Subject: a delivery robot for restaurants

Hello,

We supply equipment to restaurant chains, and our customers can't find enough staff for the walk between kitchen and table. Please design a self-driving delivery robot for indoor use. We expect to sell 2,000 a year, at a price in the middle of the market.

It carries 10 kg on each of four open levels, 40 kg in all. At least three levels must take a 330 mm round serving tray, and must hold a spilled 0.3 litre drink while the robot stands still. People reach in from both sides. It drives at 1 m/s on mopped floors and on ramps of up to 5°, and finds its way among chairs and guests. Aisles are tight: at most 540 mm wide and 1.6 m tall, please, and able to turn on the spot within 750 mm. Two people lift it over steps, so keep it under 65 kg.

When someone presses the emergency stop, the loaded robot must halt from 0.8 m/s within 0.8 m, even if its electronics have failed. One waiter must then be able to push it clear. Running into a table's foot at 0.3 m/s, fully loaded, must do no damage.

Rated power is 110 W, for six hours on a charge at 25.6 V. Our charging dock already exists. It touches two level pads of 95 x 13 mm at the rear, centred 75 and 103 mm above the floor.

Guests should meet a touch-screen face that turns 25° to either side, leans back toward someone standing, and can't hurt fingers. Our mascot is a young deer. The front needs a portrait advertising screen of at least 20 inches.

The maker is a sheet-metal and assembly shop. It has no welders and no budget for metal press tools. Its technicians want to reach battery and fuses without taking the body apart.

Kind regards

---

**What the floor and the ramp ask of the wheels**

I start with the loaded robot. If it weighs 59 kg empty, it weighs 99 kg with 40 kg of food. A 5° ramp then pulls back with 99 × 9.81 × sin 5° = 85 N. With about 17 N of rolling drag the wheels must push 102 N, which is 2.7 N m at each of two 105 mm wheels. Hub motors rated at 4 N m, with 12 N m peak, cover that. They turn at 182 rpm for 1 m/s and need no reducer. I buy them complete with tyre, bearings and encoder.

Where the driven axle goes is decided by the 750 mm aisle. On the line of the rear castors, the lower rim of the advertising screen would lie 458 mm ahead of the axle, which makes a circle of over 900 mm. So the driven wheels sit near the middle, 41 mm ahead of centre, with two castors in front and two behind. The widest sweep is then the corner of the turned head, at about 330 mm radius.

Six wheels on a rigid plate lose grip. With the foot of a 5° ramp under the driven wheels, they would hang 7.7 mm clear. Each hub is therefore clamped in a swinging arm under a coil spring that presses with 105 N. With the weight of wheel and arm, the pair carries about 248 N.

The arm could lead or trail. The pivot is 48 mm above the floor and 80 mm from the axle, so each newton of drive changes the wheel load by 48/80 = 0.6 N. A leading arm would lose that load and slip at 109 N on a floor with friction 0.6, hardly above the 102 N needed. A trailing arm gains it and pulls about 230 N forwards; in reverse it acts as the leading one. It droops 10.5 mm, enough for the ramp's foot. Upward it stops after 6.3 mm, so that the outer wheel soon props a robot that leans.

**Stopping without holding**

The loaded robot at 0.8 m/s carries 32 J, so a halt in 0.8 m needs 40 N on average. Spring-applied brakes would do it, but would then lock the wheels against the waiter who wants to push. I let the motors brake as generators instead. When the stop relay drops, its resting contact connects a thyristor and a 0.33 ohm resistor across the wheel driver. A lost supply also drops the relay. I estimate a stop in 0.58 to 0.68 m on a dry floor. At rest only rolling drag remains. The price is that the robot does not stand still on a ramp without power.

**Four levels with open sides**

Posts at the trays' sides would be simplest, but posts of 30 mm outside a 486 mm tray make 546 mm, over the limit, and they stand where people reach in. I hang the trays on a column in front instead. The two lower trays are also tied to a short upright at the rear. The fourth level is a well in the base.

The top tray is a cantilever. Ten kilograms at its rear edge gives 100 N × 425 mm = 42.5 N m at the column's face. Two arms under the tray take this over 64 mm of height, which is about 330 N on each upper M4 bolt. The column is two aluminium extrusions of 30 x 25 mm. The bending stress at a bolt hole is only about 11 MPa; stiffness matters more, and the tray's rear edge sinks by about 3 mm. The extrusion's two 9 mm webs take every cross bolt and thread.

Each tray is an 8 mm aluminium plate, thick enough for M4 threads in its edge, inside ABS skins. A silicone mat with a 4 mm rim holds about 0.61 litres brimful. A 2.5 mm rim would do on the two lower trays, with 0.38 litres. But the top tray tilts by over 2 mm when its full load stands at the rear edge, and would then hold only about 0.2 litres.

**The base**

A 5 mm steel plate at 70 mm and a 5 mm steel deck at 189 mm are joined by four 20 mm posts. The castors are bolted under the plate, battery and wheels pass up through it, and the boards are on the deck. Steel puts weight low, where it helps stability. The battery is 25.6 V and 28.5 Ah, or 730 Wh.

One lidar up high would look over chair legs, and one in the base would be blocked on its far side by posts and covers. Two sit in slots at 149 to 180 mm, front and rear, and see 240° and 225°. Depth cameras look for table edges.

Behind the front skirt is a bent steel bumper with two rubber buffers. The loaded robot at 0.3 m/s brings 4.5 J. At 200 N/mm each, the buffers take that in 4.7 mm with 1.9 kN. I estimate that the bumper yields at 4 kN.

**A head that turns with its cables**

A servo in line with the neck would be compact, but would leave no way for the cables. I put it beside the neck and drive a hollow shaft through steel gears of 40 and 44 teeth. The 15 mm bore passes an Ethernet plug, whose 11.8 x 8 mm section measures 14.3 mm across corners. The shaft runs in two ball bearings in an aluminium block.

The tilt servo lies in the neck ball. The head weighs about 1.5 kg and its centre is less than 47 mm ahead of the axis when upright, so it needs under 0.7 N m. I limit the servo to 1.4 of its 2 N m. The turn is limited to 0.5 N m, or about 10 N at the narrow gap behind the head.

Upright and turned, the head would close on the sensor arm behind it. So the controller allows the full 30° only when the head leans back 17° or more, and none when upright. Two soft silicone antlers carry the mascot.

**How it is made at 2,000 a year**

That number pays for injection tools, so covers are ABS: 3 mm walls for the two body shells, mostly 2.5 mm elsewhere. The shells part at the middle and pull straight forward and back, with slides for the short ribs in their flanks. Light covers are polycarbonate, and the neck halves, which carry load, are PC-ABS. Most metal pieces are laser cut and bent, then screwed, so there are no press tools or welds. Swing arms are sawn and milled from aluminium bar. Pins and stubs are turned. Castors, servos, cameras, screens (23.8 and 11.6 inch) and computers are bought.

**Cables, assembly and service**

The main loom rises in the front column, with branches to trays, screen, sensor arm and neck. Each motor cable runs to the line of its arm's pivot, where it hardly moves.

Assembly goes upward: suspension and castors on the plate, then posts, deck with column, boards, well, neck base, trays, shells, screen and head. Skirts, battery, bottom bands and mats come last. The battery drops out from below after the two bands and four screws, and a slack loop in its cable lets it down. The power board's fuses are under a hatch in the well with six screws. The advertising screen comes off whole by four screws from behind the column.

**Check against the brief**

- Payload, 10 kg on each of four levels: to be tested. Under the top tray, 330 N on a bolt stands against about 5 kN for an M4 of class 8.8, and 11 MPa in the column against a yield of about 170. A load at a rear corner, borne mostly by one arm, is still to be worked out.
- Serving tray of 330 mm: met on three levels, with 381 mm of flat depth.
- Spill of 0.3 litres: met at rest. The two lower trays hold 0.61 litres, and the top tray, with its full load at the rear edge, holds 0.61 × (4 − 3 / 2) / 4 = 0.38 litres. A spill will slosh out under hard braking.
- Width: met, 486 of 540 mm. Height: met, about 1,445 of 1,600 mm with antlers and the head upright. Turning: met, about 660 of 750 mm with the head turned.
- Mass: 59 kg by calculation, so met, with 6 kg left for the changes in this list; to be weighed. Grips for the two who lift it are not in the model and must be added.
- Speed and ramp: the motors meet both. A mopped level floor needs a friction of only 17 / 258 = 0.07, so it is met. The ramp needs about 0.33, so a greasy one will make the wheels slip; if a mopped one does too, the tyres must change. At its foot the springs relax to 35 N a wheel, so a loaded start there must be tested. At its crest the arms would need 7.7 mm and have 6.3, so the robot rocks over; the upper stops must allow 1.4 mm more.
- Emergency stop and pushing clear: to be tested on the level; the stop is missed on a ramp, and wherever the driver's diodes or the thyristor have failed open, as the motors brake through them. Braking from forward travel takes load off the driven wheels, so a wet floor lengthens the stop. On a ramp the robot rolls downhill without power and reaches about 0.9 m/s before the motors brake it again, so staff must hold it. No guest should depend on that: the two driven wheels need spring-applied brakes that together can halt the loaded robot on the ramp without the motors' help and hold it there, freed by a lever while the waiter pushes. Downhill the halt takes 40 + 85 − 17 = 108 N and the wheels slip at 109 N, so their springs must press with 130 N instead of 105: 109 × (248 + 50) / 248 = 131 N. The grip on a wet ramp must be tested, and so must whether the empty robot's castors stay down; the brakes' coils call for a larger battery.
- Table's foot at 0.3 m/s: not shown with a low foot, missed with a straight leg. A foot under about 45 mm passes below the skirt and meets the band or the castors, which have no buffer; that blow must be worked out, then tested. Against a flat wall the buffers don't help: the screen's lower rim leads the skirt by about 9 mm, the head by about 19 mm when it leans back, and by over 60 mm when it is turned too. A straight table leg meets the screen first too, so skirt and buffers must come forward until they stop a leg before it reaches the screen, anywhere across its width.
- Six hours at 110 W: 0.9 × 730 / 110 = 5.97 h, just short and with nothing in hand for ageing, so this too needs the larger battery; then to be tested.
- Dock pads: met, 95 x 13 mm at 75 and 103 mm. Screens: met, 23.8 inch portrait against 20, and an 11.6 inch touch face.
- Face leaning back: met, up to 30°. Turning 25°: met from 17° of lean; missed when upright. May it always lean back before it turns? If not, the sensor arm needs a new shape. Finger safety: to be tested, once the force of the tilt's 1.4 N m at its gaps is worked out.
- Finding its way among guests: to be tested.
- Reach to battery and fuses: met, though the robot must be raised to take the battery out.
- Price: not costed; parts, tools and assembly must be, at 2,000 a year, before release.

The model that follows has none of these changes yet. I can't release it until they are in and tested, and until you have answered about the face.

design.py (build123d, millimetres) builds the pieces and their assembly, and ends with product, the parts list, where each made piece names the folder of its shop programs. Its other words: bodies: what moves as one, the first standing still; joins: how the copies of a body hold; joints: a tree, each at 0 in the pose drawn; stops: copies that meet at the end of a range; couples: gears, screws, belts and cables; rolls: how it runs on the floor; springs: their two ends; cables: drawn only; order: each copy with the way it comes from, and how far; show: about six seconds of the product at work; along: threaded on before the wire is fixed; carries: the load of its use; yearly: how many are made in a year; spec: the ratings, loads, sizes and flows of such a product; drives: what moves each axis; tools: tool points with their payload; tolerances: datums, sizes and fits that matter, by piece. Part 1 of 5:

FILE: design.py
"""The front is -y, the robot's left is +x, and y = 0 is the seam through the side covers."""

import math
from bisect import bisect
from functools import cache
from itertools import accumulate

from build123d import *


FRONT, REAR = -1, 1
SIDES = (-1, 1)
UP, DOWN, AHEAD, BACK = Vector(0, 0, 1), Vector(0, 0, -1), Vector(0, -1, 0), Vector(0, 1, 0)
ON_FLOOR = (Align.CENTER, Align.CENTER, Align.MIN)

# Mouldings
SHELL_WALL = 3  # body shells
WALL = 2.5  # all other covers
SEAM, SHELL_SEAM = 0.5, 1  # the two body shells stray by 0.8 against each other
GATE_ROOM = 0.6  # a seam that takes what is left of a gate
CORNER_R, ROOT_R, EDGE_LAND = WALL / 2, 0.7, 0.6  # inside corners between walls, the roots of ribs and tall bosses, and what blunts a thin edge
DRAFT, RIB_DRAFT = 1, 0.52
BOSS_D, PILOT_D, PILOT_DEEP, BOSS_RELIEF, BOSS_DRAFT = 7, 2.8, 35, 16, 0.6  # for 3.5 thread-forming screws
SMALL_BOSS_D, SMALL_PILOT_D, SMALL_WELL_D = 6, 2.3, 7  # for 2.9 screws
WELL_D = 9  # room for a screw's head and its driver
CLEARANCE = {2.9: 3.4, 3: 3.4, 3.5: 4, 4: 4.5, 5: 5.5, 6: 6.6}
COARSE = {**CLEARANCE, 4: 4.8}  # ISO 273 coarse, for moulded holes that lie far apart
PITCH = {3: 0.5, 4: 0.7, 5: 0.8, 6: 1}  # ISO metric coarse

# Base and body. Rows are height, half width and reach from the seam.
FULLNESS = 2.55
BAND_Z, SKIRT_Z, SKIRT_TOP, BODY_Z = 23, 45, 141, 188
SKIRT_ROWS = {
    FRONT: ((20, 202, 250), (45, 216, 263), (70, 227, 272), (90, 233, 278), (110, 235, 283), (125, 236, 286), (145, 237, 287)),
    REAR: ((20, 202, 225), (45, 216, 232), (70, 227, 240), (90, 233, 246), (110, 235, 251), (125, 236, 254), (145, 237, 256)),
}
BODY_ROWS = {
    FRONT: ((185, 237, 280), (260, 235, 280), (360, 229, 280), (450, 223, 279), (720, 211, 269), (1000, 196, 259), (1090, 181, 256), (1115, 170, 255), (1140, 140, 254)),
    REAR: ((185, 237, 256), (260, 235, 255), (360, 230, 254), (450, 218, 253), (560, 201, 251), (640, 185, 250), (680, 168, 248), (700, 146, 245), (712, 120, 240), (720, 96, 233), (726, 72, 223)),
}
PAW_RISE = ((20, 45), (45, 44), (70, 31), (90, 22), (106, 12), (118, 3), (126, 0), (145, 0))  # height, how far the bulge over a front castor stands out
PAW_SPREAD = ((0, 0), (15, 0.04), (32, 0.28), (44, 0.68), (51, 0.95), (57, 1), (64, 0.75), (69, 0.33), (74, 0.04), (80, 0), (90, 0))  # degrees from the side, share
ARCH_R, ARCH_Z, ARCH_BLEND = 68, -5, 25  # wheel arch, and the radius with which it runs out into the band's lower edge
BAND_VENTS, VENT = [(x, 110) for x in range(-25, 26, 10)], (4, 50)

# The opening between the pillars. Rows are the height and y of the white shell's edge, and of the dark face.
WELL_EDGE = {
    FRONT: ((259, 0, 281, 0), (260, -60, 281, -60), (262, -105, 281, -103), (267, -140, 282, -136), (275, -166, 286, -159), (285, -180, 293, -171), (297, -192, 302, -181), (312, -202, 314, -189), (330, -209, 330, -195)),
    REAR: ((259, 0, 281, 0), (260, 60, 281, 60), (262, 105, 281, 103), (266, 142, 282, 139), (275, 176, 286, 170), (285, 190, 293, 182), (297, 202, 302, 191), (312, 211, 314, 199), (330, 217, 330, 205)),
}
LINER_Z, ARM_Z = 330, 1000  # seams: well to liners, front liner to sensor arm
PILLAR_EDGE = {
    FRONT: ((330, -209, -195), (360, -215, -201), (400, -218, -205), (450, -219, -206), (960, -219, -206), (1000, -219, -205), (1050, -221, -195), (1070, -223, 0), (1090, -227, 0), (1110, -235, 0), (1125, -244, 0), (1136, -257, 0)),
    REAR: ((330, 217, 205), (360, 222, 212), (400, 224, 215), (700, 224, 215), (714, 224, 216), (724, 224, 220), (730, 224, 220)),
}
SEAM_SEAL = {FRONT: (320, (195.3, 197.9, 199.1)), REAR: (260, (205.3, 207.6, 208.6))}  # foam tape behind the seam of well and liner: length, and reach at its edges and middle
SEAL_TAPE = (15, 2)
PILLAR_TOP = 724
CAP_SEAM = ((-125, 560), (-104, 592), (-89, 610), (-50, 632), (0, 640), (50, 632), (89, 610), (104, 592), (125, 560))  # x and height of the rear cap's lower edge
CAP_FOOT_Z = 587  # the cap's two lower corners end square here
WELL_SIZE, WELL_FLOOR = (350, 286), 274
HATCH, HATCH_R, HATCH_T, HATCH_LEDGE = (336, 272), 80, 2, 10  # the well's floor lifts out over the boards and fuses
GASKET_T, GASKET_GAP, GASKET_INSET = 3, 2, (1, 6)
HATCH_SCREWS, HATCH_INSERT, WELL_SPRUES = [(s * x, y) for s in SIDES for x, y in ((90, -125), (157, 0), (90, 125))], (3, 5), [(0, -119), (0, 119)]
SPRUE_HOLE, SHELL_SPRUE_Z = 8, 570  # where a sprue stood on a hidden face and was drilled out
WELL_SCREWS = [(x, y) for x in (-135, 135) for y in (-100, 100)]  # under the hatch
SHELL_SCREW_Z, SHELL_SCREW_X, SHELL_SCREW_Y = 346, {FRONT: 130, REAR: 114}, {FRONT: -217, REAR: 220}
PILLAR_SCREWS = {"shell": [(x, 440) for x in (-55, 55)], "cap": [(x, 652) for x in (-52, 52)]}
FRONT_LINER_SCREW_Z, FRONT_SHELL_SCREW_Z, ARM_SCREW_Z = (420, 800), (600, 900), 1020
WING_RIB_Z, WING_RIB_T, WING_RIB_Y = (208, 244), 1.8, (68, 88)  # two short ribs in each flank of a body shell, 0.6 of its wall at their thickest
WING_TONGUE, WING_TIP = (203, 212), 55  # each rib ends in a tongue that a side bracket holds both ways
FINGER_TAB = (24, 86, 9.8, 11.8)  # on a side light, behind the shells' ends: width, reach, and its faces over the seat
EDGE_BEVEL, BEVEL_SPAN = (14, 1.2), (0.3, 400)  # on the shells' edge round the well's corners: width and depth; it runs out at this share of the well's edge, and at this height
GRILLE_X, GRILLE_Z, GRILLE_SIZE, GRILLE_PITCH, GRILLE_HOLE = 56, 1106, (48, 22), 5, 2.2
GRILLE_HALO, HALO_HOLE = (64, 26), 1.4  # finer holes round each grille
POWER_BUTTON, BUTTON_D, SWITCH_DEEP = (109, 838), 16, 22
SCREEN_WAY_Z, SCREEN_WAY, SCREEN_PLUG_X, FOOT_WAY_D = 660, (64, 28), 16, 19  # the window for the screen's two plugs, and the holes for its feet
USB_WAY_D = 20  # it passes a moulded USB plug of 16 x 8
SOCKET_SIZES = {"USB": (12.5, 5.1), "HDMI": (14, 4.6), "RJ45": (11.8, 8), "XH2": (7.4, 5.8), "XH4": (12.4, 5.8), "XH5": (14.9, 5.8), "VH2": (8, 8.5)}  # the mouths of USB A, HDMI A, RJ45 and JST sockets

# Lidar slots and side covers
SLOT_Z, SLOT_HALF, SLOT_LIP, SLOT_END = (SKIRT_TOP + BODY_Z) / 2, 15.5, 9, 80
SLOT_DIP = ((0, 16), (55, 15), (110, 7), (170, 1), (205, 0), (240, 0))  # x, how far the front lip hangs down
SLOT_BACK = {FRONT: ((30, -203), (206, -105), (206, -63)), REAR: ((30, 194), (185, 140), (206, 100), (206, 63))}  # the back wall in plan: it shuts the slot's round ends, and leaves the lidars 240 and 225 degrees
SLOT_POSTS = {FRONT: ((85, -163), (178, -111)), REAR: ((85, 165), (172, 135))}
SLOT_POST_Z = 174
LIDAR_Y, LIDAR_D, LIDAR_OUT = {FRONT: -208, REAR: 199}, 40, 18  # the base's middle; the scanning head stands so far out from it, at the point of the wall's V
LIDAR_AXIS = {end: y + end * LIDAR_OUT for end, y in LIDAR_Y.items()}
LIDAR_FOOT_D, LIDAR_ROOM = 34, 4  # the head tapers to this at the slot's floor, which keeps clear of it
FLOOR_SPRUE_Y = {end: wall[0][1] - end * 8 for end, wall in SLOT_BACK.items()}  # behind the back wall
AMBIENT_HALF, AMBIENT_INSET, AMBIENT_WAY = 165, (24, 30), (110, -210)  # the light strip under the front slot's ceiling
MAIN_SWITCH_AT = 0.76  # along the rear slot's long wall
COVER_R, COVER_X, COVER_CROWN, ARC_R, ARC_GAP = 77.5, 235, 5, 64, 29
COVER_SEAT_X, COVER_SCREW_Y, LIGHT_RING = 220, 14, (44, 64, 1.6)

# Trays
TRAY_TOPS, TRAY_Y, TRAY_HALF, TRAY_FULLNESS, TRAY_T = (484, 707, 951), 4, (243, 208), 3.2, 16
SKIN_T, CARRIER_T, MAT_T = 3, 8, 2
MAT_INSET, MAT_RIM = 13.5, (3, 4)  # the rim still holds 0.3 litres when the loaded top tray tilts
HATCH_Z = WELL_FLOOR - MAT_T - HATCH_T
LEDGE_Z = HATCH_Z - GASKET_GAP
LIGHT_H, TRAY_LIGHT_HALF = 10, 150
LIGHT_WINDOW = ((250, -133), (270, 0), (250, 225), (153, 225), (138, 150), (190, 80), (190, -104))  # the stretch of the edge that is lit, in plan
CARRIER_SIZE, CARRIER_R, TONGUE_W = (456, 392), 150, 16
REAR_TONGUE_X, TONGUE_THREAD = 24, 14
TOP_SKIN_SCREWS = [(x, y) for x in (-196, 196) for y in (-75, 75)]  # under the mat
UNDER_SKIN_SCREWS = [(s * x, y) for s in SIDES for x, y in ((110, -134), (190, 0), (110, 160))]
CARRIER_WINDOWS = (((68, 10), (180, 10), (180, 95), (135, 146), (68, 146)), ((68, -10), (68, -122), (145, -122), (180, -85), (180, -10)))
CAMERA_WAY_Y, CAMERA_WAY_Z, CAMERA_WAY = -150, 924, (24, 13)  # windows in the liner and the tray arms that pass the side cameras' USB plugs
TRAY_WAY = (48, 90)  # the notch for a tongue and a light's cable
BELLY_SIDE = ((0.3, 0), (10, -9), (22, -20), (33, -28), (46, -32))  # under the top tray: inset, depth
BELLY_LINE = ((-230, -34), (-115, -33), (-80, -28), (-52, -23), (-32, -15), (-10, -12), (100, -8), (230, -3))  # its underside from the side: y, depth
BELLY_ROOT = ((-79, 100, -204.5, -192), (-74, 106, -204.6, -189), (-55, 111, -204.9, -186), (-42, 117, -205.1, -178), (-32, 124, -205.3, -156), (0, 137, -205.8, -146))  # depth, half width, front, rear
BELLY_WAIST, BELLY_DRAIN_Y = -197, 0
BELLY_PAD = (33, -13.5)  # the flat round pad in the middle of the underside: across, and depth
SIDE_CAMERA, SIDE_CAMERA_TURN, SIDE_CAMERA_OUT, BLISTER = (184, -104, -35), 16, 7, (22, 38)
TRAY_ARM = ((-213, 938), (20, 938), (20, 930), (-25, 927), (-70, 915), (-110, 910), (-172, 908), (-190, 894), (-193, 868), (-213, 868))
TRAY_ARM_T, TRAY_ARM_BOLT_Z, TRAY_ARM_SCREW_Y = 10, 878, (-170, -80)

# Advertising screen, in its own plane: x across, y up, z toward the viewer
SCREEN = Plane((0, -278, 764), (1, 0, 0), (0, -math.cos(math.radians(3)), math.sin(math.radians(3))))
SCREEN_HALF, SCREEN_END, SCREEN_DEEP, SCREEN_SEAM, SCREEN_RIM = (182, 327), 111, 28, 10, 12
SCREEN_CHANNEL, SCREEN_THIN = (90, 120), 17.5  # the back is thinner where it lies on the column
PANEL_SIZE, PANEL_LIFT = (312, 543, 11), 4  # 23.8 inch panel
SCREEN_SCREW_Z, SCREEN_INSERT = (540, 990), (4, 8)  # the screen comes off whole, by four screws from behind the uprights
BEZEL_SCREWS, BEZEL_SEAT = [(x, y) for x in (-120, 120) for y in (-286, 290)], -17  # from behind, where the column hides them
POD_X, POD_Y, POD_HALF, POD_BUTTON_D = 176.5, 146, (26.5, 41), 30
POD_DOME = ((0, 0.1), (0.8, 10), (3, 18), (7.5, 24), (13, 27.3), (20, 28.8))  # inset, height
POD_SCREWS, POD_FEET, POD_WAY = [(13, -24), (13, 24)], [(-13, -14), (-13, 14)], (-10, 0)
TAPE_T, SIDE_TAPE, END_TAPE_Y = 1.1, (9, 460), 279  # acrylic foam tape under the glass: 1.5 kPa from the weight, and 50% of shear over 20 K
SCREEN_CAMERA_Y, FLOOR_CAMERA_H, FLOOR_CAMERA_LEAN = -311, 8, 20  # its lenses look so many degrees ahead of the screen's plane
SCREEN_SCALLOP = (44, 38, 7, 0.6)  # in the bezel's rim over that camera: half widths at the edge and inside, height and depth
FLOOR_CAMERA_WAY = (-18, 484)  # x and height at which its cable enters the column

# Sensor arm. Rows are height, half width, and y of the seam, the underside and the top.
ARM_ROWS = ((1000, 125, -218, -205, -259), (1040, 122, -219, -198, -258), (1055, 120, -215, -193, -257), (1075, 118, -202, -184, -256), (1100, 116, -184, -167, -255), (1125, 113, -160, -142, -254), (1140, 111, -143, -124, -251),
            (1155, 109, -122, -101, -233), (1170, 105, -101, -78, -209), (1185, 100, -80, -57, -181), (1200, 92, -60, -40, -149), (1215, 75, -42, -28, -109), (1225, 57, -32, -23, -76), (1233, 28, -26, -21, -44))
ARM_TOP_Z = 1049
TURRET_ROWS = ((1172, 74, -194, -110), (1187, 80, -185, -86), (1200, 75, -168, -64), (1215, 65, -151, -45), (1227, 56, -142, -35), (1237, 50, -134, -34))  # height, half width, front, rear
CEILING_CAMERA_Y, CEILING_CAMERA_D, CEILING_STRIP = -84, 90, (72, 22, 1)
STOP_Y, STOP_Z, STOP_POD = -20, 1210, (18, 19)
STOP_HEAD, STOP_COLLAR, USB_Z, USB, USB_BACK = (28, 19), 3, 1181, (26, 11), 85
USB_POCKET, USB_FACE = (23.6, 8.6), 71  # room for a plug's body of 16 x 8, down to a face that is square to the plug
ARM_SLOPE = 34  # the underside, where the tray camera looks out
TRAY_CAMERA_Z, TRAY_CAMERA_IN = 1158, 23.5  # its height, and how far inside its back lies

# Neck and head
TURN_Y, TILT_Y, TILT_Z = -220, -238, 1210
HEAD_TILT, TILT_RANGE, TURN_RANGE = 27, 30, 30
# Against pinching, the head has its whole turn only up to this tilt and less in step up to none when upright, so that 12 stay open over the sensor arm.
# The servos give way at 0.5 N m in the turn (10 N at that gap) and 1.4 N m in the tilt, and on their 6.5 V they cannot pass 2.1 N m.
FULL_TURN_TILT = 10
BALL_R, STEM_R, STEM_Z, BALL_MOUTH = 45, 24, 1140, 14
BALL_COLLAR = (4, 1.5)  # on the head's back, over the ball: wide and high
HEAD_HALF, HEAD_FULLNESS, HEAD_RISE, HEAD_AHEAD, HEAD_SEAM, HEAD_RIM = (167, 123), 3, 66, 47, 24, 10
HEAD_DOME = ((0.2, 0), (4, 11), (14, 25), (29, 36), (49, 44), (76, 49), (104, 51.5))  # inset, depth behind the seam
HEAD_PANEL = (268, 158, 5)  # 11.6 inch panel
HEAD_CARRIER_Z, HEAD_CARRIER_T = -9, 2
HEAD_SCREWS = {"back": [(-145, 35), (145, 35), (-95, -92), (95, -92)], "cover": [(-45, 101), (45, 101)]}  # under the glass
TOP_COVER = ((-134, 108), (-122, 86), (-104, 81), (-60, 88), (0, 91), (60, 88), (104, 81), (122, 86), (134, 108))
ANTLER_AT, ANTLER_D, ANTLER_FLAT = (74, 110, -42), 29, 0.66
HORN_TIP, TINE_TIP, TINE_D, ANTLER_PLUG = (12, 45), (38, 22), 23, 16
ANTLER_BEAD = (1.2, 3)  # out and high; it catches under the top cover
HEAD_COMPUTER, HEAD_COMPUTER_Y, HEAD_COMPUTER_HOLES = (120, 70, 14), 18, [(-52, 0), (52, 0)]
TILT_ARM_W = 24
HEAD_CARRIER = ((104, -100), (104, -60), (154, 20), (154, 46), (56, 110))
HEAD_CAMERA_Y, HEAD_CAMERA_D, HEAD_GLASS_T, SCREEN_GLASS_T, GLASS_ROOM = 100, 12, 2, 3, 1.3
NECK_BLOCK, NECK_BLOCK_Z, NECK_BLOCK_BORE, NECK_BOLT_Z, NECK_BOLT_THREAD = (82, 40, 45), 1050, 29, (1058, 1074), 15
NECK_SHAFT_D, NECK_BORE, NECK_COLLAR_D, NECK_HEAD_D, NECK_FLATS, NECK_TOP = 20, 15, 24, 36, 30, 1175  # the bore passes an RJ45 plug
NECK_SCREW_Z, NECK_FLAT_Z, NECK_BOTTOM = (1154, 1169), 1145, 1046
TURN_BEARING, TILT_BEARING = (20, 32, 7), (6, 13, 5)  # 6804 and 686
TURN_SEAT, TILT_SEAT = TURN_BEARING[1] - 0.02, TILT_BEARING[1] + 0.15  # N7 in aluminium; bonded in the moulding, where the glue sets with the ring aligned on its stub
SLIP = 0.01  # g6 journals: the head lifts out of its bearings by hand
NECK_DOWEL, NECK_DOWELS = (4, 12), [(-210, 1058), (-210, 1088)]  # y and height; their holes are reamed through neck bracket and block together, and so fix the gears' centres within 0.25
HORN_PILOT, PINION_DOWEL = (6, 3), (6, 10)  # the bore in each servo horn centres a tilt stub or the pinion
DOWEL_PRESS, SERVO_FIT = 0.02, 3.2  # how much under size a dowel's hole is reamed; the close holes for the turn servo's screws
GEAR_MODULE, GEAR_TEETH, PINION_TEETH, GEAR_Z, GEAR_W, GEAR_PCD = 1, 44, 40, 1123, 8, 30
GEAR_BACKLASH, GEAR_THREAD, PINION_BORE = 0.12, 9, PINION_DOWEL[0] - DOWEL_PRESS  # the pair may come 0.33 closer before it binds
TURN_SERVO_Y = TURN_Y + GEAR_MODULE * (GEAR_TEETH + PINION_TEETH) / 2
NECK_SHEET, NECK_STRIP, NECK_WEB_Z, NECK_RISER_Y, NECK_SHELF_Z = 2, 74, 1134, -139, 1205
ARM_TOP_SCREWS = [(s * 30, y, z) for y, z in ((-186, NECK_WEB_Z + NECK_SHEET), (-57, NECK_SHELF_Z)) for s in SIDES]
RISER_SCREWS = [(-48, 1149), (48, 1149)]
NECK_CHEEK = ((-196, 1136), (-196, 1114), (-236, 1088), (-236, 1051), (-204, 1051), (-186, 1085), (-150, 1124), (-150, 1136))
CIRCLIP_GROOVE = (19, 1.3)  # for a DIN 471 ring
SERVO, SERVO_NOSE, HORN_D, HORN_T, HORN_PCD = (46.5, 28.5, 34), 11.25, 20, 5, 15  # bus servo
SERVO_HOLES, SERVO_LEAN = [(21, -9), (21, 9)], 45
STUB_D, STUB_T, STUB_NECK, TILT_BEARING_X = 22, 2, 8, 30
STUB_SPIGOT = (HORN_PILOT[0] - 0.02, HEAD_CARRIER_T + HORN_PILOT[1] - 0.5)

# Chassis, all
PLATE_Z, PLATE_T, DECK_Z, DECK_T = 70, 5, 189, 5
PLATE_TOP, DECK_TOP = PLATE_Z + PLATE_T, DECK_Z + DECK_T
PLATE_OUTLINE = ((142, -244), (174, -220), (208, -110), (208, 80), (168, 166), (112, 204), (45, 218))
EAR_X, EAR_HALF, EAR_SCREW = 222, 28, (216, 20)  # the skirts' ends are screwed under an ear of the plate
SKIRT_RIB_X, SKIRT_RIB_Y, SKIRT_RIB_T = 210, (12, 31), 1.35  # it grows to 0.6 of the wall
DECK_OUTLINE = ((80, -244), (150, -215), (205, -130), (214, -40), (214, 40), (205, 110), (150, 195), (90, 220))
POST_D, POST_THREAD, POSTS = 20, 18, [(-50, -158), (50, -158), (-122, 130), (122, 130)]
UPRIGHT_X, UPRIGHT_FRONT, UPRIGHT_BACK, UPRIGHT_W, UPRIGHT_TOP = 58, -238, -213, 30, 1092
UPRIGHT_Y, UPRIGHT_Z, UPRIGHT_WALL, UPRIGHT_WEB, UPRIGHT_THREAD = (UPRIGHT_FRONT + UPRIGHT_BACK) / 2, 200, 2.5, 9, 12
FOOT_T, FOOT_BOLT_Z, UPRIGHTS = 3, (225, 315), [(s * UPRIGHT_X, UPRIGHT_Y) for s in SIDES]
UPRIGHT_WASHER = (6.4, 17, UPRIGHT_Z - DECK_TOP - FOOT_T)  # it lifts an upright clear of the foot's bend
REAR_UPRIGHT_Y, REAR_UPRIGHT_T, REAR_FOOT_T = 222, 4, 5
REAR_UPRIGHT = ((85, UPRIGHT_Z), (85, 400), (68, 460), (64, 665), (36, 708))
FOOT_CHEEK = ((-240, DECK_TOP), (-146, DECK_TOP), (-146, 215), (-211, 330), (-240, 330))
REAR_FOOT_BOLTS, REAR_FOOT_SCREWS = [(x, z) for x in (-72, 72) for z in (216, 244)], [(-45, 194), (45, 194)]
SIDE_BRACKET_T, SIDE_BRACKET_SCREWS = 2, [(203, -46), (203, 46)]
WING_EAR_X, WING_EAR_Y, WING_EAR_TOP, WING_SLOT_H = 192, 64, 252, 5  # the side bracket's two ears, slotted for the shells' tongues
BATTERY, BATTERY_Y, BOX_Z, BOX_T, STRAP_W = (160, 230, 120), -5, 29, 2, 40
BATTERY_PLUG, BATTERY_ROOM = (58, 45), 3  # from its flanks to the plate's edge
BOX_LIP = (190, 58, 0.5)  # the two lips that keep the battery off that edge: length, top and play
BOX_SCREWS, STRAP_SCREWS = ([(s * x, BATTERY_Y + y) for s in SIDES for y in (-133, 133)] for x in (30, 10))
BOX_FLANGE, BOX_SHOULDER_Z, BATTERY_PAD, BATTERY_PAD_Y = 40, (42, 58), (40, 40, 4), 90
STRAP_Z = BOX_Z + BOX_T + BATTERY[2] + 0.7 * BATTERY_PAD[2]  # the foam is squeezed by 30%
# A bumper takes a knock on the skirt or the slot's lip into the chassis plate, 4 kN in front and 3 kN behind before it yields. The lidar's stand is on its foot, behind the bolts, and touches neither.
BUMPER_T, BUMPER_Y, BUMPER_HALF, BUMPER_SHOULDER, BUMPER_FLANGE = 5, {FRONT: -252, REAR: 226}, (48, 96), 33, 30
BUMPER_NOTCH, BUMPER_GAP = (38, 106), (20, 14)  # round the lidar: half width and height; for the dock's leads: half width and depth
BUMPER_SCREWS = {end: [(s * x, y) for s in SIDES for x, y in ((outer, BUMPER_Y[end] - end * 23), (38, LIDAR_Y[end] - end * 27))] for end, outer in ((FRONT, 68), (REAR, 60))}
BUFFER, BUFFER_STUD, BUFFERS = (25, 20), (6, 10), [(-22, 96), (22, 96)]  # behind the skirt's nose: at 200 N/mm each they take the 4.4 J of the loaded robot at 0.3 m/s in 5 mm
SKIRT_SCREW_X, SKIRT_SCREW_Z = (62, 86), 112
FLOOR_SCREWS = {end: [(s * 84, y - end * 21) for s in SIDES] for end, y in BUMPER_Y.items()}  # a slot's floor stands on the bumper's flanges
STAND_T, STAND_SHELF, STAND_WEB, STAND_FOOT, STAND_HALF = 2.5, 129.5, 36, 27, 30
STAND_Z, STAND_SCREWS = PLATE_TOP + BUMPER_T, {end: [(x, LIDAR_Y[end] - end * 18) for x in (-18, 18)] for end in (FRONT, REAR)}
CLINCH = {4: (5.4, 7.9)}  # self-clinching nuts: hole and body
LIDAR_BASE, LIDAR_H, LIDAR_HOLE_X = (56, 70, 16.5), 47.5, 22
BAND_SCREWS = {FRONT: [(x * s, y) for s in SIDES for x, y in ((50, -226), (165, -128))], REAR: [(x * s, y) for s in SIDES for x, y in ((38, 204), (160, 105))]}
BAND_SEAT = 3.5  # under a band screw's head, so that its tip stays below the bumper

# Wheels and suspension
WHEEL_D, WHEEL_W, WHEEL_X, WHEEL_Y = 105, 42, 170, -41
AXLE_Z, AXLE_D, AXLE_FLATS, AXLE_BORE = WHEEL_D / 2, 15, 12, 7.5
HUB_D, STATOR, HUB_BEARING, AXLE_END = 89, (76, 20), (32, 8), 113
# The arms trail: each newton of pull presses the wheels down by 0.6 N more, and braking draws the body down onto its castors.
ARM_X, ARM_W, PIVOT_Y, PIVOT_Z, PIVOT_D = 131, 30, -121, 48, 10
DROOP, BUMP = 7.5, 4.5  # 10.5 down at the wheel, for the foot of a 5 degree ramp; 6.3 up, so that the outer wheel soon props a robot that leans
NOSE_Y, TAIL_Y, PAD_D, PAD_T = -2, -152, 12, 7  # the arm's bump stop and droop stop
ARM_SPAN, ARM_BAR_Z, NOSE_STEP, NOSE_Z = (-159, 6), (38.2, 58.2), -12, 53.3
MOTOR_WAY = (94, PIVOT_Y)  # a motor's cable runs beside the arm and rises on the pivot's line
BUSH_D, BUSH_L, BUSH_FLANGE = 12, 10, (18, 1)
CAP_T, CAP_SCREW = 8, 18  # its screws take 2.5 N m
CLEVIS_T, CLEVIS_HALF, CLEVIS_SCREW_Y = 5, 23, 14
WAVE_WASHER, WAVES = (10.3, 18, 1), (3, 0.25, 0.15)  # as fitted; each works from 0.5 to 1.5, and the pair takes up the scatter of the bends and the bar
CLEVIS_OUT = ARM_W / 2 + BUSH_FLANGE[1] + WAVE_WASHER[2] + CLEVIS_T
PIVOT_GRIP = 2 * CLEVIS_OUT + 0.7  # head to groove: the clip goes in over the widest clevis
CLIP_GROOVE, PIVOT_HEAD = (8, 1.1), (14, 3)  # for a DIN 6799 clip
TOWER_T, TOWER_TOP, TOWER_HALF, TOWER_SCREW = 3, 134, 36, 50
# 105 N and 9.1 N/mm: the drive wheels carry 42% of the empty robot; loaded, they pull 230 N at a friction of 0.6. The castors stay down to 1.9 m/s2 fore and aft, under the brake's full 130 N,
# and to 1.2 m/s2 sideways, twice what it takes bends at. Beyond that the springs (740 N m/rad) outweigh gravity (480), so it leans without snapping over; with 10 kg on each tray it topples at 13 degrees.
SPRING_D, SPRING_WIRE, SPRING_COILS, SPRING_FREE = 25, 3, 8.5, 72
SEAT_T, SEAT_PIN = 2, 6.6
CAP_Z = AXLE_Z + AXLE_FLATS / 2
SPRING_Z = (CAP_Z + CAP_T + SEAT_T, TOWER_TOP - TOWER_T - SEAT_T)
CASTOR_D, CASTOR_TRAIL, CASTOR_PLATE, CASTOR_HOLES, CASTOR_PLATE_T = 50, 14, 60, 48, 2
CASTOR_RACE, CASTOR_AXLE, CASTOR_Z = (40, 8), 6, CASTOR_D / 2 - PLATE_Z
CASTORS, CASTOR_W = {FRONT: (126, -203), REAR: (80, 163)}, {FRONT: 26, REAR: 20}

# Charging
CONTACT_SIZE, CONTACT_T, CONTACTS = (95, 13), 8, ((253, 103), (245, 75))
CONTACT_SCREW_X, CONTACT_THREAD = 30, 5
LUG, LUG_BARREL, LUG_WINDOW = (6, 0.8), (6.5, 3.6, 8), (20, 8)  # the ring terminal clamps on the brass itself
FLAP_Z, FLAP_HALF, FLAP_HINGE, FLAP_ARM_X, FLAP_PIN_L, FLAP_OPEN = 278, (51, 50), (247.3, 345), 20, 50, 78
PORT_SIZE, PORT_Z, PORT_RIM = (112, 150), 283, 245
PORT_SCREWS, PORT_COLLAR = [(0, 301), (-38, 340), (38, 340)], (15, 3)  # one screw stands in a collar above the socket; the shell covers the other two
SOCKET_PLATE, PORT_LEDGE = (55, 34, 0.6), (252, 1.5, 5)  # the raised plate round the socket; the ledge under it: height, thickness and depth
SOCKET_Z, FLAP_SCREWS, FLAP_LEG_Y, FLAP_STOP_Z, FLAP_NECK_R, FLAP_SPOKE = 272, [(x, z) for z in (295, 311) for x in (-11, 11)], 243, 240, 19.5, 70
FLAP_LUG, FLAP_STOP_Y, MAGNET, MAGNET_SKIN = (4.5, 12), 248.5, (6, 3), 1.2

# Electronics on the deck, all
BOARD, BOARD_AT, BOARD_T, STANDOFF_H = (180, 140), (0, 56), 1.6, 8
PLUGS = {"battery": (62, 61), "drives": (0, -61), "brake": (-19, 21), "dock": (-62, 62), "socket": (-34, 62), "main switch": (24, 62), "stop": (-22, -62), "turn servo": (80, -26), "tilt servo": (80, -40), "head": (73, -63), "screen": (80, -5),
         "computer": (-79, -14), "serial": (-82, 12), "fan": (81, 35), "ambient": (81, 22), "right ring": (-81, -34), "left ring": (81, 9), **{f"tray {n} {side}": (s * (26 + 12 * n), -63) for n in (1, 2, 3) for side, s in (("right", -1), ("left", 1))}}
BOARD_HOLES = [(x, y) for x in (-85, 85) for y in (-65, 65)] + [(-18, 62), (20, -62), (26, -8)]
# When the stop relay drops, it lays the brake resistor and a thyristor across the wheel driver, whose diodes rectify what the motors generate: 70 to 100 N at 0.8 m/s, most of it in their own windings.
# The loaded robot stops within 0.7 m from that speed. At rest the thyristor lets go, and the robot is pushed against its rolling drag alone, 12 to 19 N.
# It fires again at 0.9 m/s, and then holds the loaded robot under 0.8 m/s down a 5 degree ramp.
BRAKE, BRAKE_AT, BRAKE_HOLES, BRAKE_FOOT, BRAKE_TAG = (50, 16, 16), (140, 72), [(-20, -10.7), (20, 10.7)], (10, 29, 2.5), 35
UNIT_FLANGE = 3
DRIVER, DRIVER_AT, DRIVER_HOLES = (150, 97, 31), (0, -82), [(-71, 0), (71, 0)]
COMPUTER, COMPUTER_AT, COMPUTER_HOLES = (76, 130, 52), (-147, 20), [(0, -61), (0, 61)]
# The navigation computer's sockets: the face, the place along it, the height, and the kind. The USB sockets lie 18 by 12 apart, for plugs of 16 x 8.
# Each lidar has a five-pin socket that no other plug fits: 12 V, ground, transmit, receive and its motor's enable.
PORTS = {**{name: (AHEAD, 18 * n - 27, z, "XH5" if name == "front lidar" else "USB") for z, row in ((13, ("USB socket", "tray camera", "lip camera", "front lidar")), (25, ("ceiling camera", "floor camera", "right camera", "left camera"))) for n, name in enumerate(row)},
         **{name: (AHEAD, x, 39, kind) for name, x, kind in (("right speaker", -32, "XH2"), ("left speaker", -22, "XH2"), ("power button", -12, "XH2"), ("screen", 5, "HDMI"), ("head", 27, "RJ45"))},
         **{name: (Vector(1, 0, 0), y, z, kind) for name, y, z, kind in (("driver", -41, 16, "XH4"), ("supply", 22, 30, "VH2"), ("serial", 48, 30, "XH4"))},
         "battery": (BACK, -29, 14, "XH4"), "rear lidar": (BACK, -29, 28, "XH5")}
FAN, FAN_AT, FAN_HOLES = (60, 15), (130, 8), [(-25, -25), (25, 25)]
DECK_WAY_D, MOTOR_WAY_D, GROMMET_LIP = 22, 12, 1.5  # a deck grommet passes a USB or XT60 plug
MOTOR_SLOT, GROMMET_SLIT = 7, 0.3  # a motor's cable is laid in from the battery's opening, and its slit grommet is put round it
DECK_WAYS = [(s * x, y) for s in SIDES for x, y in ((96, -128), (MOTOR_WAY[0], WHEEL_Y), (96, 142))] + [(0, 150)]
CAMERA, CAMERA_HOLE_X, CAMERA_WINDOW = (50, 20, 9), 20, 60  # stereo camera: across, deep, high
LIP_WINDOW, LIP_LEDGE, LIP_CAMERA_IN = (62, 14, 1), 1.5, 8  # the pane in the front lip; the camera's face lies so far behind the lip's
SPEAKER, SPEAKER_SCREW_Y = (26, 22, 22), -218.5


# ---------------------------------------------------------------- curves and lofts


def eased(rows, places, at):
    """The row at a place, on curves that pass through the given rows and never overshoot them."""
    k = min(max(bisect(places, at) - 1, 0), len(rows) - 2)
    rate = lambda i: [(b - a) / (places[i + 1] - places[i]) for a, b in zip(rows[i], rows[i + 1])]
    slope = lambda i: [2 * p * q / (p + q) if p * q > 0 else 0 for p, q in zip(rate(max(i - 1, 0)), rate(min(i, len(rows) - 2)))]
    h = places[k + 1] - places[k]
    t = (at - places[k]) / h
    return [a + (b - a) * t * t * (3 - 2 * t) + h * t * (1 - t) * (p * (1 - t) - q * t) for a, b, p, q in zip(rows[k], rows[k + 1], slope(k), slope(k + 1))]


def row_at(rows, at):
    return eased(rows, [row[0] for row in rows], at)[1:]


def even(rows, count):
    """So many rows at even steps: a loft through uneven sections bulges."""
    places = [0, *accumulate(math.dist(a, b) for a, b in zip(rows, rows[1:]))]
    return [eased(rows, places, places[-1] * k / (count - 1)) for k in range(count)]


def levels(rows, low, high, count, weight=1 / 3):
    """Heights from low to high that lie closer where the rows change fast."""
    return [row[0] for row in even([(z, *(v * weight for v in row_at(rows, z))) for z in (low + (high - low) * k / 100 for k in range(101))], count)]


def arch(half, reach, fullness, count=12, lean=0.0):
    """Points at even steps along half a superellipse from (half, 0) over (0, reach) to (-half, 0); its ends lean in by that many degrees."""
    fine = []
    for k in range(201):
        across, out = math.cos(k * math.pi / 400) * (k < 200), math.sin(k * math.pi / 400)
        ray = (across**fullness + out**fullness) ** (-1 / fullness)
        fine.append(((half - math.tan(math.radians(lean)) * reach * out * ray) * across * ray, reach * out * ray))
    quarter = even(fine, count + 1)
    return [*map(tuple, quarter), *((-x, y) for x, y in quarter[-2::-1])]


def spline(points, ends=None):
    return Edge.make_spline([Vector(p) for p in points], ends, parameters=list(range(len(points))), scale=False)


def closed(edges):
    """The edges and the straight lines that lead from each to the next."""
    gaps = [(a @ 1, b @ 0) for a, b in zip(edges, [*edges[1:], edges[0]])]
    return Wire([e for edge, (p, q) in zip(edges, gaps) for e in ([edge, Edge.make_line(p, q)] if (p - q).length > 1e-4 else [edge])])


def oval(half, fullness, inset=0.0, z=0.0, straight=0.0, centre=(0, 0)):
    """A superellipse at height z, drawn in by inset; straight is half the length of its straight sides."""
    points = arch(half[0] - inset, half[1] - straight - inset, fullness)
    step = math.dist(*points[:2])
    return closed([spline([(centre[0] + s * x, centre[1] + s * (y + straight), z) for x, y in points], [Vector(0, s * step), Vector(0, -s * step)]) for s in (1, -1)])


def dish(outline, *runs):
    """A profile of (inset, z) led round an outline, flat inside its first and last point. A run is one point, or a list that is blended."""
    runs = [run if isinstance(run, list) else [run] for run in runs]
    wires = {point: outline(*point) for run in runs for point in run}
    faces = [Face(wires[runs[0][0]]), Face(wires[runs[-1][-1]])]
    for run in runs:
        if len(run) > 1:
            faces += Shell.make_loft([wires[point] for point in run]).faces()
    for a, b in ((first[-1], second[0]) for first, second in zip(runs, runs[1:])):
        if a[1] == b[1] and a != b:
            faces.append(Face(wires[min(a, b)], [wires[max(a, b)]]))
        elif a != b:
            faces += Shell.make_loft([wires[a], wires[b]], ruled=True).faces()
    return Solid(Shell(faces))


def inside(profile, wall):
    """A blended profile of (inset, z), moved by a wall toward its hollow side."""
    out = []
    for k, (inset, z) in enumerate(profile):
        a, b = profile[max(k - 1, 0)], profile[min(k + 1, len(profile) - 1)]
        way, run = math.copysign(1, profile[-1][1] - profile[0][1]), math.dist(a, b)
        out.append((inset + wall * abs(b[1] - a[1]) / run, z if k == 0 else z - way * wall * (b[0] - a[0]) / run))
    return out


def bow_body(bow, heights, wall=0.0):
    """A loft through level bows, each shut by its chord. With a wall it is the room inside, which runs 1 past the chord."""
    sections = []
    for z in heights:
        points = bow(z)
        if wall:
            below, above, middle, moved = bow(z - 0.5), bow(z + 0.5), (points[0] + points[-1]) / 2, []
            for k, point in enumerate(points):
                normal = (points[min(k + 1, len(points) - 1)] - points[max(k - 1, 0)]).cross(UP).normalized()
                normal *= math.copysign(1, normal.dot(middle - point))
                moved.append(point + normal * wall * math.hypot(1, (above[k] - below[k]).dot(normal)))
            for end, near in ((0, 1), (-1, -2)):
                along = moved[end] - moved[near]
                moved[end] += along * ((points[end].Y - moved[end].Y) / along.Y + 1 / abs(along.Y))
            points = moved
        sections.append(closed([spline(points, [points[1] - points[0], points[-1] - points[-2]])]))
    return Solid.make_loft(sections)


def channel(edge, face, half, corner, lean, wall=0.0, side_wall=0.0):
    """A liner's section: flat through the point face, rounded down at both sides to the line through the point edge. With walls it is the room inside."""
    way = (face - edge).normalized()
    deep = (face - edge).length - wall
    past = 1 if wall else 0
    half = half - side_wall * math.hypot(1, lean)
    knee = half - lean * deep
    flat = min(knee - max(corner - wall, 1), knee - 1)
    spot = lambda x, d: edge + way * d + Vector(x, 0, 0)
    rounding = [spot(half + lean * past, -past), spot(knee, deep), spot(flat, deep)]
    return closed([Edge.make_bezier(*rounding), Edge.make_bezier(*(Vector(-p.X, p.Y, p.Z) for p in rounding[::-1]))])


def prism(outline, plane, low, high):
    """An outline (a wire, a face, or the corners of a polygon) in a plane, drawn out from low to high."""
    if isinstance(outline, (list, tuple)):
        outline = Wire.make_polygon(outline)
    face = Face(outline) if isinstance(outline, Wire) else outline
    return Solid.extrude(plane.offset(low) * face, plane.z_dir * (high - low))


def mirrored(points):
    """An outline from its right half."""
    return [*points, *((-x, y) for x, y in points[::-1] if x)]


# ---------------------------------------------------------------- features


def pin(at, way, d, length, draft=0.0):
    """A round pin from a point along a way; it widens by the draft."""
    plane = Plane(origin=at, z_dir=way)
    return Solid.make_cone(d / 2, d / 2 + length * math.tan(math.radians(draft)), length, plane) if draft else Solid.make_cylinder(d / 2, length, plane)


def boss(tip, way, length, hole=PILOT_D, d=BOSS_D, relief=0):
    """A cored screw boss from its tip toward the wall that carries it. In a long one the screw runs free through a relief."""
    cores = [pin(Vector(tip) + way * relief, way, hole, min(length, PILOT_DEEP), -BOSS_DRAFT), *([pin(tip, way, hole + 1.3, relief, -BOSS_DRAFT)] if relief else [])]
    return pin(tip, way, d, length, BOSS_DRAFT).cut(*cores)


def well_wall(tip, way, length, d=WELL_D):
    """The outside of a sunk screw seat, from the face that it bears on toward the cover."""
    return pin(tip, way, d + 4, length, BOSS_DRAFT)


def well_bore(tip, way, length, screw, d=WELL_D, floor=WALL, series=CLEARANCE):
    return pin(Vector(tip) + way * floor, way, d, length, BOSS_DRAFT).fuse(pin(Vector(tip) - way, way, series[screw], floor + 2))


def turned(profile, at=(0, 0, 0), way=UP, angle=360):
    """A profile of (radius, height) revolved about a way."""
    return Plane(origin=at, z_dir=way) * Solid.revolve(Face(Wire.make_polygon([(r, 0, z) for r, z in profile])), angle, Axis.Z)


def tapped(at, way, d, depth):
    """A blind tapped hole, drilled three pitches deeper."""
    core, end = (d - PITCH[d]) / 2, depth + 3 * PITCH[d]
    return turned([(0, 0), (d / 2, 0), (d / 2, depth), (core, depth), (core, end), (0, end + 0.6 * core)], at, way)


def dowel_hole(at, way, d, depth):
    """A blind hole that is reamed to a press fit, and the drill's end behind it."""
    r, core = (d - DOWEL_PRESS) / 2, d / 2 - 0.1
    return turned([(0, 0), (r, 0), (r, depth), (core, depth), (core, depth + 0.5), (0, depth + 0.5 + 0.6 * core)], at, way)


def countersunk(at, way, depth, screw=3):
    """A hole for an ISO 10642 screw."""
    head, hole = CLEARANCE[screw], CLEARANCE[screw] / 2
    return turned([(0, -1), (head, -1), (head, 0), (hole, head - hole), (hole, depth), (0, depth)], at, way)


def holes(spots, d, z, depth):
    return [pin((x, y, z), UP, d, depth) for x, y in spots]


def edges_on(shape, plane):
    """The edges that lie in a plane, the shortest first."""
    return shape.edges().filter_by(lambda edge: all(abs(plane.to_local_coords(edge @ u).Z) < 0.01 for u in (0, 0.3, 0.6, 1))).sort_by(SortBy.LENGTH)


def around(middle, spots):
    return [(middle[0] + x, middle[1] + y) for x, y in spots]


def both_sides(spots):
    return [(s * x, y) for s in SIDES for x, y in spots]


def strip(line, t, radius):
    """The outline of a strip of thickness t along a middle line, with inside bend radii."""
    line, flanks = [Vector(p) for p in line], []
    ways = [(b - a).normalized() for a, b in zip(line, line[1:])]
    for side in SIDES:
        out = [UP.cross(way) * (side * t / 2) for way in ways]
        edges, start = [], line[0] + out[0]
        for k, corner in enumerate(line[1:-1]):
            back = (radius + t / 2) * math.tan(math.acos(ways[k].dot(ways[k + 1])) / 2)
            first, last = corner - ways[k] * back + out[k], corner + ways[k + 1] * back + out[k + 1]
            edges += [Edge.make_line(start, first), Edge.make_tangent_arc(first, ways[k], last)]
            start = last
        flanks.append([*edges, Edge.make_line(start, line[-1] + out[-1])])
    ends = [Edge.make_line(flanks[0][k] @ u, flanks[1][k] @ u) for k, u in ((0, 0), (-1, 1))]
    return Wire([*flanks[0], ends[1], *flanks[1][::-1], ends[0]])


def bent(line, t, plane, low, high):
    """Sheet that is bent along a middle line in a plane, at an inside radius of its thickness."""
    return prism(strip(line, t, t), plane, low, high)


def stadium(length, width, at=(0, 0)):
    r, x = width / 2, (length - width) / 2
    return closed([Edge.make_three_point_arc(*(Vector(at) + Vector(p) * s for p in ((x, -r), (x + r, 0), (x, r)))) for s in (1, -1)])


def rounded(corners, radius):
    """A polygon with rounded corners."""
    face = Face(Wire.make_polygon(corners))
    return face.fillet_2d(radius, face.vertices())


def frame(x0, x1, y0, y1, radius=0.0):
    corners = [(x0, y0), (x1, y0), (x1, y1), (x0, y1)]
    return rounded(corners, radius) if radius else corners


ACROSS = Plane.XZ  # x across and z up; its depth runs toward the front

# ---------------------------------------------------------------- the skin


def skirt_bow(end, z):
    half, reach = row_at(SKIRT_ROWS[end], z)
    points = [Vector(x, end * y, 0) for x, y in arch(half, reach, FULLNESS, 28 if end == FRONT else 12, DRAFT)]
    rise = row_at(PAW_RISE, z)[0]
    if end == FRONT and rise > 0:
        share = lambda p: max(row_at(PAW_SPREAD, math.degrees(math.atan2(abs(p.Y), abs(p.X))))[0], 0) ** (2 - rise / PAW_RISE[0][1])
        points = [p + p.normalized() * rise * share(p) for p in points]
    return [p + UP * z for p in points]


def body_bow(end, z):
    return [Vector(x, end * y, z) for x, y in arch(*row_at(BODY_ROWS[end], z), FULLNESS, 14, DRAFT)]


def half_width(rows, y, z):
    half, reach = row_at(rows, z)
    return (half - math.tan(math.radians(DRAFT)) * abs(y)) * max(1 - abs(y / reach) ** FULLNESS, 0) ** (1 / FULLNESS)


@cache
def skirt_hull(end, wall=0.0):
    rows = SKIRT_ROWS[end]
    return bow_body(lambda z: skirt_bow(end, z), [rows[0][0] + (rows[-1][0] - rows[0][0]) * k / 15 for k in range(16)], wall)


@cache
def body_hull(end, wall=0.0):
    rows = BODY_ROWS[end]
    return bow_body(lambda z: body_bow(end, z), levels(rows, rows[0][0], rows[-1][0], 30, 1 / 3 if end == FRONT else 1.6), wall)


@cache
def opening(end, gap=0.0):
    """All that lies between the pillars, on one side of the seam."""
    top = PILLAR_EDGE[end][-1]
    low = spline([(y, z) for z, y, _, _ in even(WELL_EDGE[end], 16)])
    high = spline([(row_at(PILLAR_EDGE[end], z)[0] + end * gap, z) for z in (LINER_Z + (top[0] - LINER_Z) * k / 80 for k in range(81))])
    return prism(closed([low, high, Edge.make_line((top[1], 1300), (-end * 5, 1300)), Edge.make_line((-end * 5, 259.5), (-end * 4, 259))]), Plane.YZ, -260, 260)


def side_cover_room():
    return [pin((s * (COVER_SEAT_X - 4), 0, SLOT_Z), (s, 0, 0), 2 * COVER_R + SEAM, 44) for s in SIDES]


def slab(low, high):
    return prism(frame(-300, 300, -340, 340), Plane.XY, low, high)


def under_skirt(gap):
    """All that lies below the seam between skirts and bands. It falls by the draft toward both ends."""
    return prism(mirrored([(0, skirt_seam_z(0) + gap), (340, skirt_seam_z(340) + gap), (340, 0)]), Plane.YZ, -300, 300)


def skirt_seam_z(y):
    return SKIRT_Z + (150 - abs(y)) * math.tan(math.radians(BOSS_DRAFT))


def side_seam(gap):
    return prism(frame(-300, 300, 0, 400), ACROSS, -gap / 2, gap / 2)


def wheel_arch():
    return pin((-260, 0, ARCH_Z), (1, 0, 0), 2 * ARCH_R, 520)


def screen_outline(inset, z):
    return oval(SCREEN_HALF, 3.1, inset, z, SCREEN_HALF[1] - SCREEN_END)


def tray_outline(inset, z):
    return oval(TRAY_HALF, TRAY_FULLNESS, inset, z)


def head_outline(inset, z):
    return oval(HEAD_HALF, HEAD_FULLNESS, inset, z)


def on_screen(z, depth):
    """The y of the point at height z that lies so deep behind the advertising screen's face."""
    normal = SCREEN.z_dir
    return SCREEN.origin.Y - (depth + (z - SCREEN.origin.Z) * normal.Z) / normal.Y


# ---------------------------------------------------------------- body shells


def wing_rib(end, side, z):
    """A short level rib in a body shell's flank, and its tongue. A slide forms its thick end"""
    (inner, outer), (root, back), lean = WING_TONGUE, WING_RIB_Y, math.tan(math.radians(BOSS_DRAFT))
    half = lambda y: WING_RIB_T / 2 - (back - y) * math.tan(math.radians(RIB_DRAFT))
    along = lambda x, y, way: (x + way * lean * (y - WING_EAR_Y), y)
    plan = [(inner + 2.5, WING_TIP), (outer - 2.5, WING_TIP), along(outer, WING_TIP + 5, 1), along(outer, root, 1), (250, root), (250, back), along(inner, back, -1), along(inner, WING_TIP + 5, -1)]
    wedge = prism([(end * y, z + s * half(y)) for y, s in ((WING_TIP - 1, -1), (back + 1, -1), (back + 1, 1), (WING_TIP - 1, 1))], Plane.YZ, -260, 260)
    return wedge & prism([(side * x, end * y) for x, y in plan], Plane.XY, z - 5, z + 5)


def wing_ribs(end):
    return [wing_rib(end, s, z) for s in SIDES for z in WING_RIB_Z]


def edge_bevel(end, side):
    """What is cut off a body shell's edge round a corner of the well. It is deepest in the corner, and runs out both ways."""
    (wide, deep), (start, top), count = EDGE_BEVEL, BEVEL_SPAN, 13
    edge = [(y, z) for z, y, _, _ in even(WELL_EDGE[end], 21)][round(20 * start):] + [(row_at(PILLAR_EDGE[end], z)[0], z) for z in range(LINER_Z + 14, top + 1, 14)]
    path, sections = [Vector(0, *p) for p in even(edge, count)], []
    on_skin = lambda p: Vector(side * half_width(BODY_ROWS[end], p.Y, p.Z), p.Y, p.Z)
    for k, point in enumerate(path):
        along = (on_skin(path[min(k + 1, count - 1)]) - on_skin(path[max(k - 1, 0)])).normalized()
        into = (on_skin(point + Vector(-end, 0, 0).cross(along)) - on_skin(point)).normalized()
        out = into.cross(along).normalized() * side * end
        into = along.cross(out) * side * end
        low = on_skin(point) - out * ((deep + 0.4) * math.sin(math.pi * k / (count - 1)) - 0.4)
        facet = [low + (into + out * deep / wide) * reach for reach in (-3, 1.5 * wide)]
        sections.append(Wire.make_polygon([*facet, *(p + out * 5 for p in facet[::-1])]))
    return Solid.make_loft(sections)


def make_front_shell(drilled=True):
    seats = [(s * UPRIGHT_X, UPRIGHT_FRONT, z) for s in SIDES for z in FRONT_SHELL_SCREW_Z]
    recess = lambda grow: SCREEN * Solid.make_loft([screen_outline(-grow - 3, 5), screen_outline(-grow, -SCREEN_THIN - grow)], ruled=True)
    with BuildPart() as room:
        add(body_hull(FRONT, SHELL_WALL))
        add(recess(SHELL_WALL + 0.2), mode=Mode.SUBTRACT)
        add([boss((s * SHELL_SCREW_X[FRONT], SHELL_SCREW_Y[FRONT], SHELL_SCREW_Z), AHEAD, 50) for s in SIDES], mode=Mode.SUBTRACT)
        add([well_wall(seat, AHEAD, 40) for seat in seats], mode=Mode.SUBTRACT)
        add(wing_ribs(FRONT), mode=Mode.SUBTRACT)
    with BuildPart() as shell:
        add(body_hull(FRONT))
        add(recess(0.2), mode=Mode.SUBTRACT)
        add(room.part, mode=Mode.SUBTRACT)
        add(opening(FRONT), mode=Mode.SUBTRACT)
        add([slab(0, BODY_Z + GATE_ROOM), *side_cover_room(), side_seam(SHELL_SEAM)], mode=Mode.SUBTRACT)
        add([edge_bevel(FRONT, s) for s in SIDES], mode=Mode.SUBTRACT)
        add([well_bore(seat, AHEAD, 45, 4) for seat in seats], mode=Mode.SUBTRACT)
        with BuildSketch(ACROSS.offset(-UPRIGHT_FRONT - 5)):  # for the screen's feet and its plugs
            with Locations(both_sides([(UPRIGHT_X, z) for z in SCREEN_SCREW_Z])):
                Circle(FOOT_WAY_D / 2)
            with Locations((0, SCREEN_WAY_Z)):
                RectangleRounded(*SCREEN_WAY, 6)
            with Locations(FLOOR_CAMERA_WAY):
                Circle(USB_WAY_D / 2)
        extrude(amount=60, mode=Mode.SUBTRACT)
        if drilled:
            add(pin((0, UPRIGHT_FRONT, SHELL_SPRUE_Z), AHEAD, SPRUE_HOLE, 50), mode=Mode.SUBTRACT)
        grid = [((i + j % 2 / 2) * GRILLE_PITCH, j * GRILLE_PITCH * 0.87) for i in range(-7, 7) for j in range(-2, 3)]
        lies_in = lambda size, x, z: math.hypot(x / size[0], z / size[1]) < 0.5
        grille = [(GRILLE_X + x, GRILLE_Z + z, GRILLE_HOLE if lies_in(GRILLE_SIZE, x, z) else HALO_HOLE) for x, z in grid if lies_in(GRILLE_HALO, x, z)]
        add([pin((s * x, -225, z), AHEAD, d, 40) for s in SIDES for x, z, d in grille], mode=Mode.SUBTRACT)
    return shell.part


def above_cap_seam(gap):
    seam = spline([(x, z + gap) for x, z in even(CAP_SEAM, 17)])
    return prism(closed([seam, Edge.make_line((125, 800), (-125, 800))]), ACROSS, -300, -200) - slab(0, CAP_FOOT_Z + gap)


def flap_outline(gap, scoop=0.0):
    """The charging flap from behind; the opening for it is longer by a scoop for a finger."""
    upper = [(x, FLAP_Z + z) for x, z in arch(FLAP_HALF[0] + gap, FLAP_HALF[1] + 2 * gap, 3)]
    lower = [(-x, FLAP_Z - z) for x, z in arch(FLAP_HALF[0] + gap, FLAP_HALF[1] + gap + scoop, 3 - scoop / 40)]
    return closed([spline(points, [Vector(0, s * math.dist(*points[:2])), Vector(0, -s * math.dist(*points[:2]))]) for points, s in ((upper, 1), (lower, -1))])


def make_rear_shell():
    tips = [(s * SHELL_SCREW_X[REAR], SHELL_SCREW_Y[REAR], SHELL_SCREW_Z) for s in SIDES] + [(x, REAR_UPRIGHT_Y + REAR_UPRIGHT_T, z) for x, z in PILLAR_SCREWS["shell"]]
    with BuildPart() as room:
        add(body_hull(REAR, SHELL_WALL))
        add([boss(tip, BACK, 26) for tip in tips], mode=Mode.SUBTRACT)
        add(wing_ribs(REAR), mode=Mode.SUBTRACT)
    with BuildPart() as shell:
        add(body_hull(REAR))
        add(room.part, mode=Mode.SUBTRACT)
        add(opening(REAR), mode=Mode.SUBTRACT)
        add([slab(0, BODY_Z + GATE_ROOM), *side_cover_room(), side_seam(SHELL_SEAM)], mode=Mode.SUBTRACT)
        add([edge_bevel(REAR, s) for s in SIDES], mode=Mode.SUBTRACT)
        add([above_cap_seam(0), prism(flap_outline(0.7, 11), ACROSS, -300, -235)], mode=Mode.SUBTRACT)
    return shell.part


def make_pillar_cap():
    """Its rim is cut back to a land where it meets the liner."""
    rim = section(body_hull(REAR, EDGE_LAND), ACROSS.offset(-PILLAR_EDGE[REAR][-1][1])).face()
    with BuildPart() as room:
        add(body_hull(REAR, SHELL_WALL))
        add([boss((x, REAR_UPRIGHT_Y + REAR_UPRIGHT_T, z), BACK, 26) for x, z in PILLAR_SCREWS["cap"]], mode=Mode.SUBTRACT)
    with BuildPart() as cap:
        add(body_hull(REAR))
        add(room.part, mode=Mode.SUBTRACT)
        add(opening(REAR), mode=Mode.SUBTRACT)
        add(above_cap_seam(SEAM), mode=Mode.INTERSECT)
        add(Solid.extrude(Pos(0, -1, 0) * rim, BACK * 40), mode=Mode.INTERSECT)
    return cap.part


def make_flap():
    with BuildPart() as room:
        add(body_hull(REAR, SHELL_WALL))
        add([boss((x, FLAP_LEG_Y, z), BACK, 12, SMALL_PILOT_D, SMALL_BOSS_D) for x, z in FLAP_SCREWS], mode=Mode.SUBTRACT)
        add(pin((0, FLAP_STOP_Y, FLAP_STOP_Z), BACK, MAGNET[0] + 3.5, 12, BOSS_DRAFT).cut(pin((0, FLAP_STOP_Y, FLAP_STOP_Z), BACK, MAGNET[0] + 0.2, MAGNET[1])), mode=Mode.SUBTRACT)
    with BuildPart() as flap:
        add(body_hull(REAR))
        add(room.part, mode=Mode.SUBTRACT)
        add(prism(flap_outline(0), ACROSS, -300, -235), mode=Mode.INTERSECT)
    return flap.part
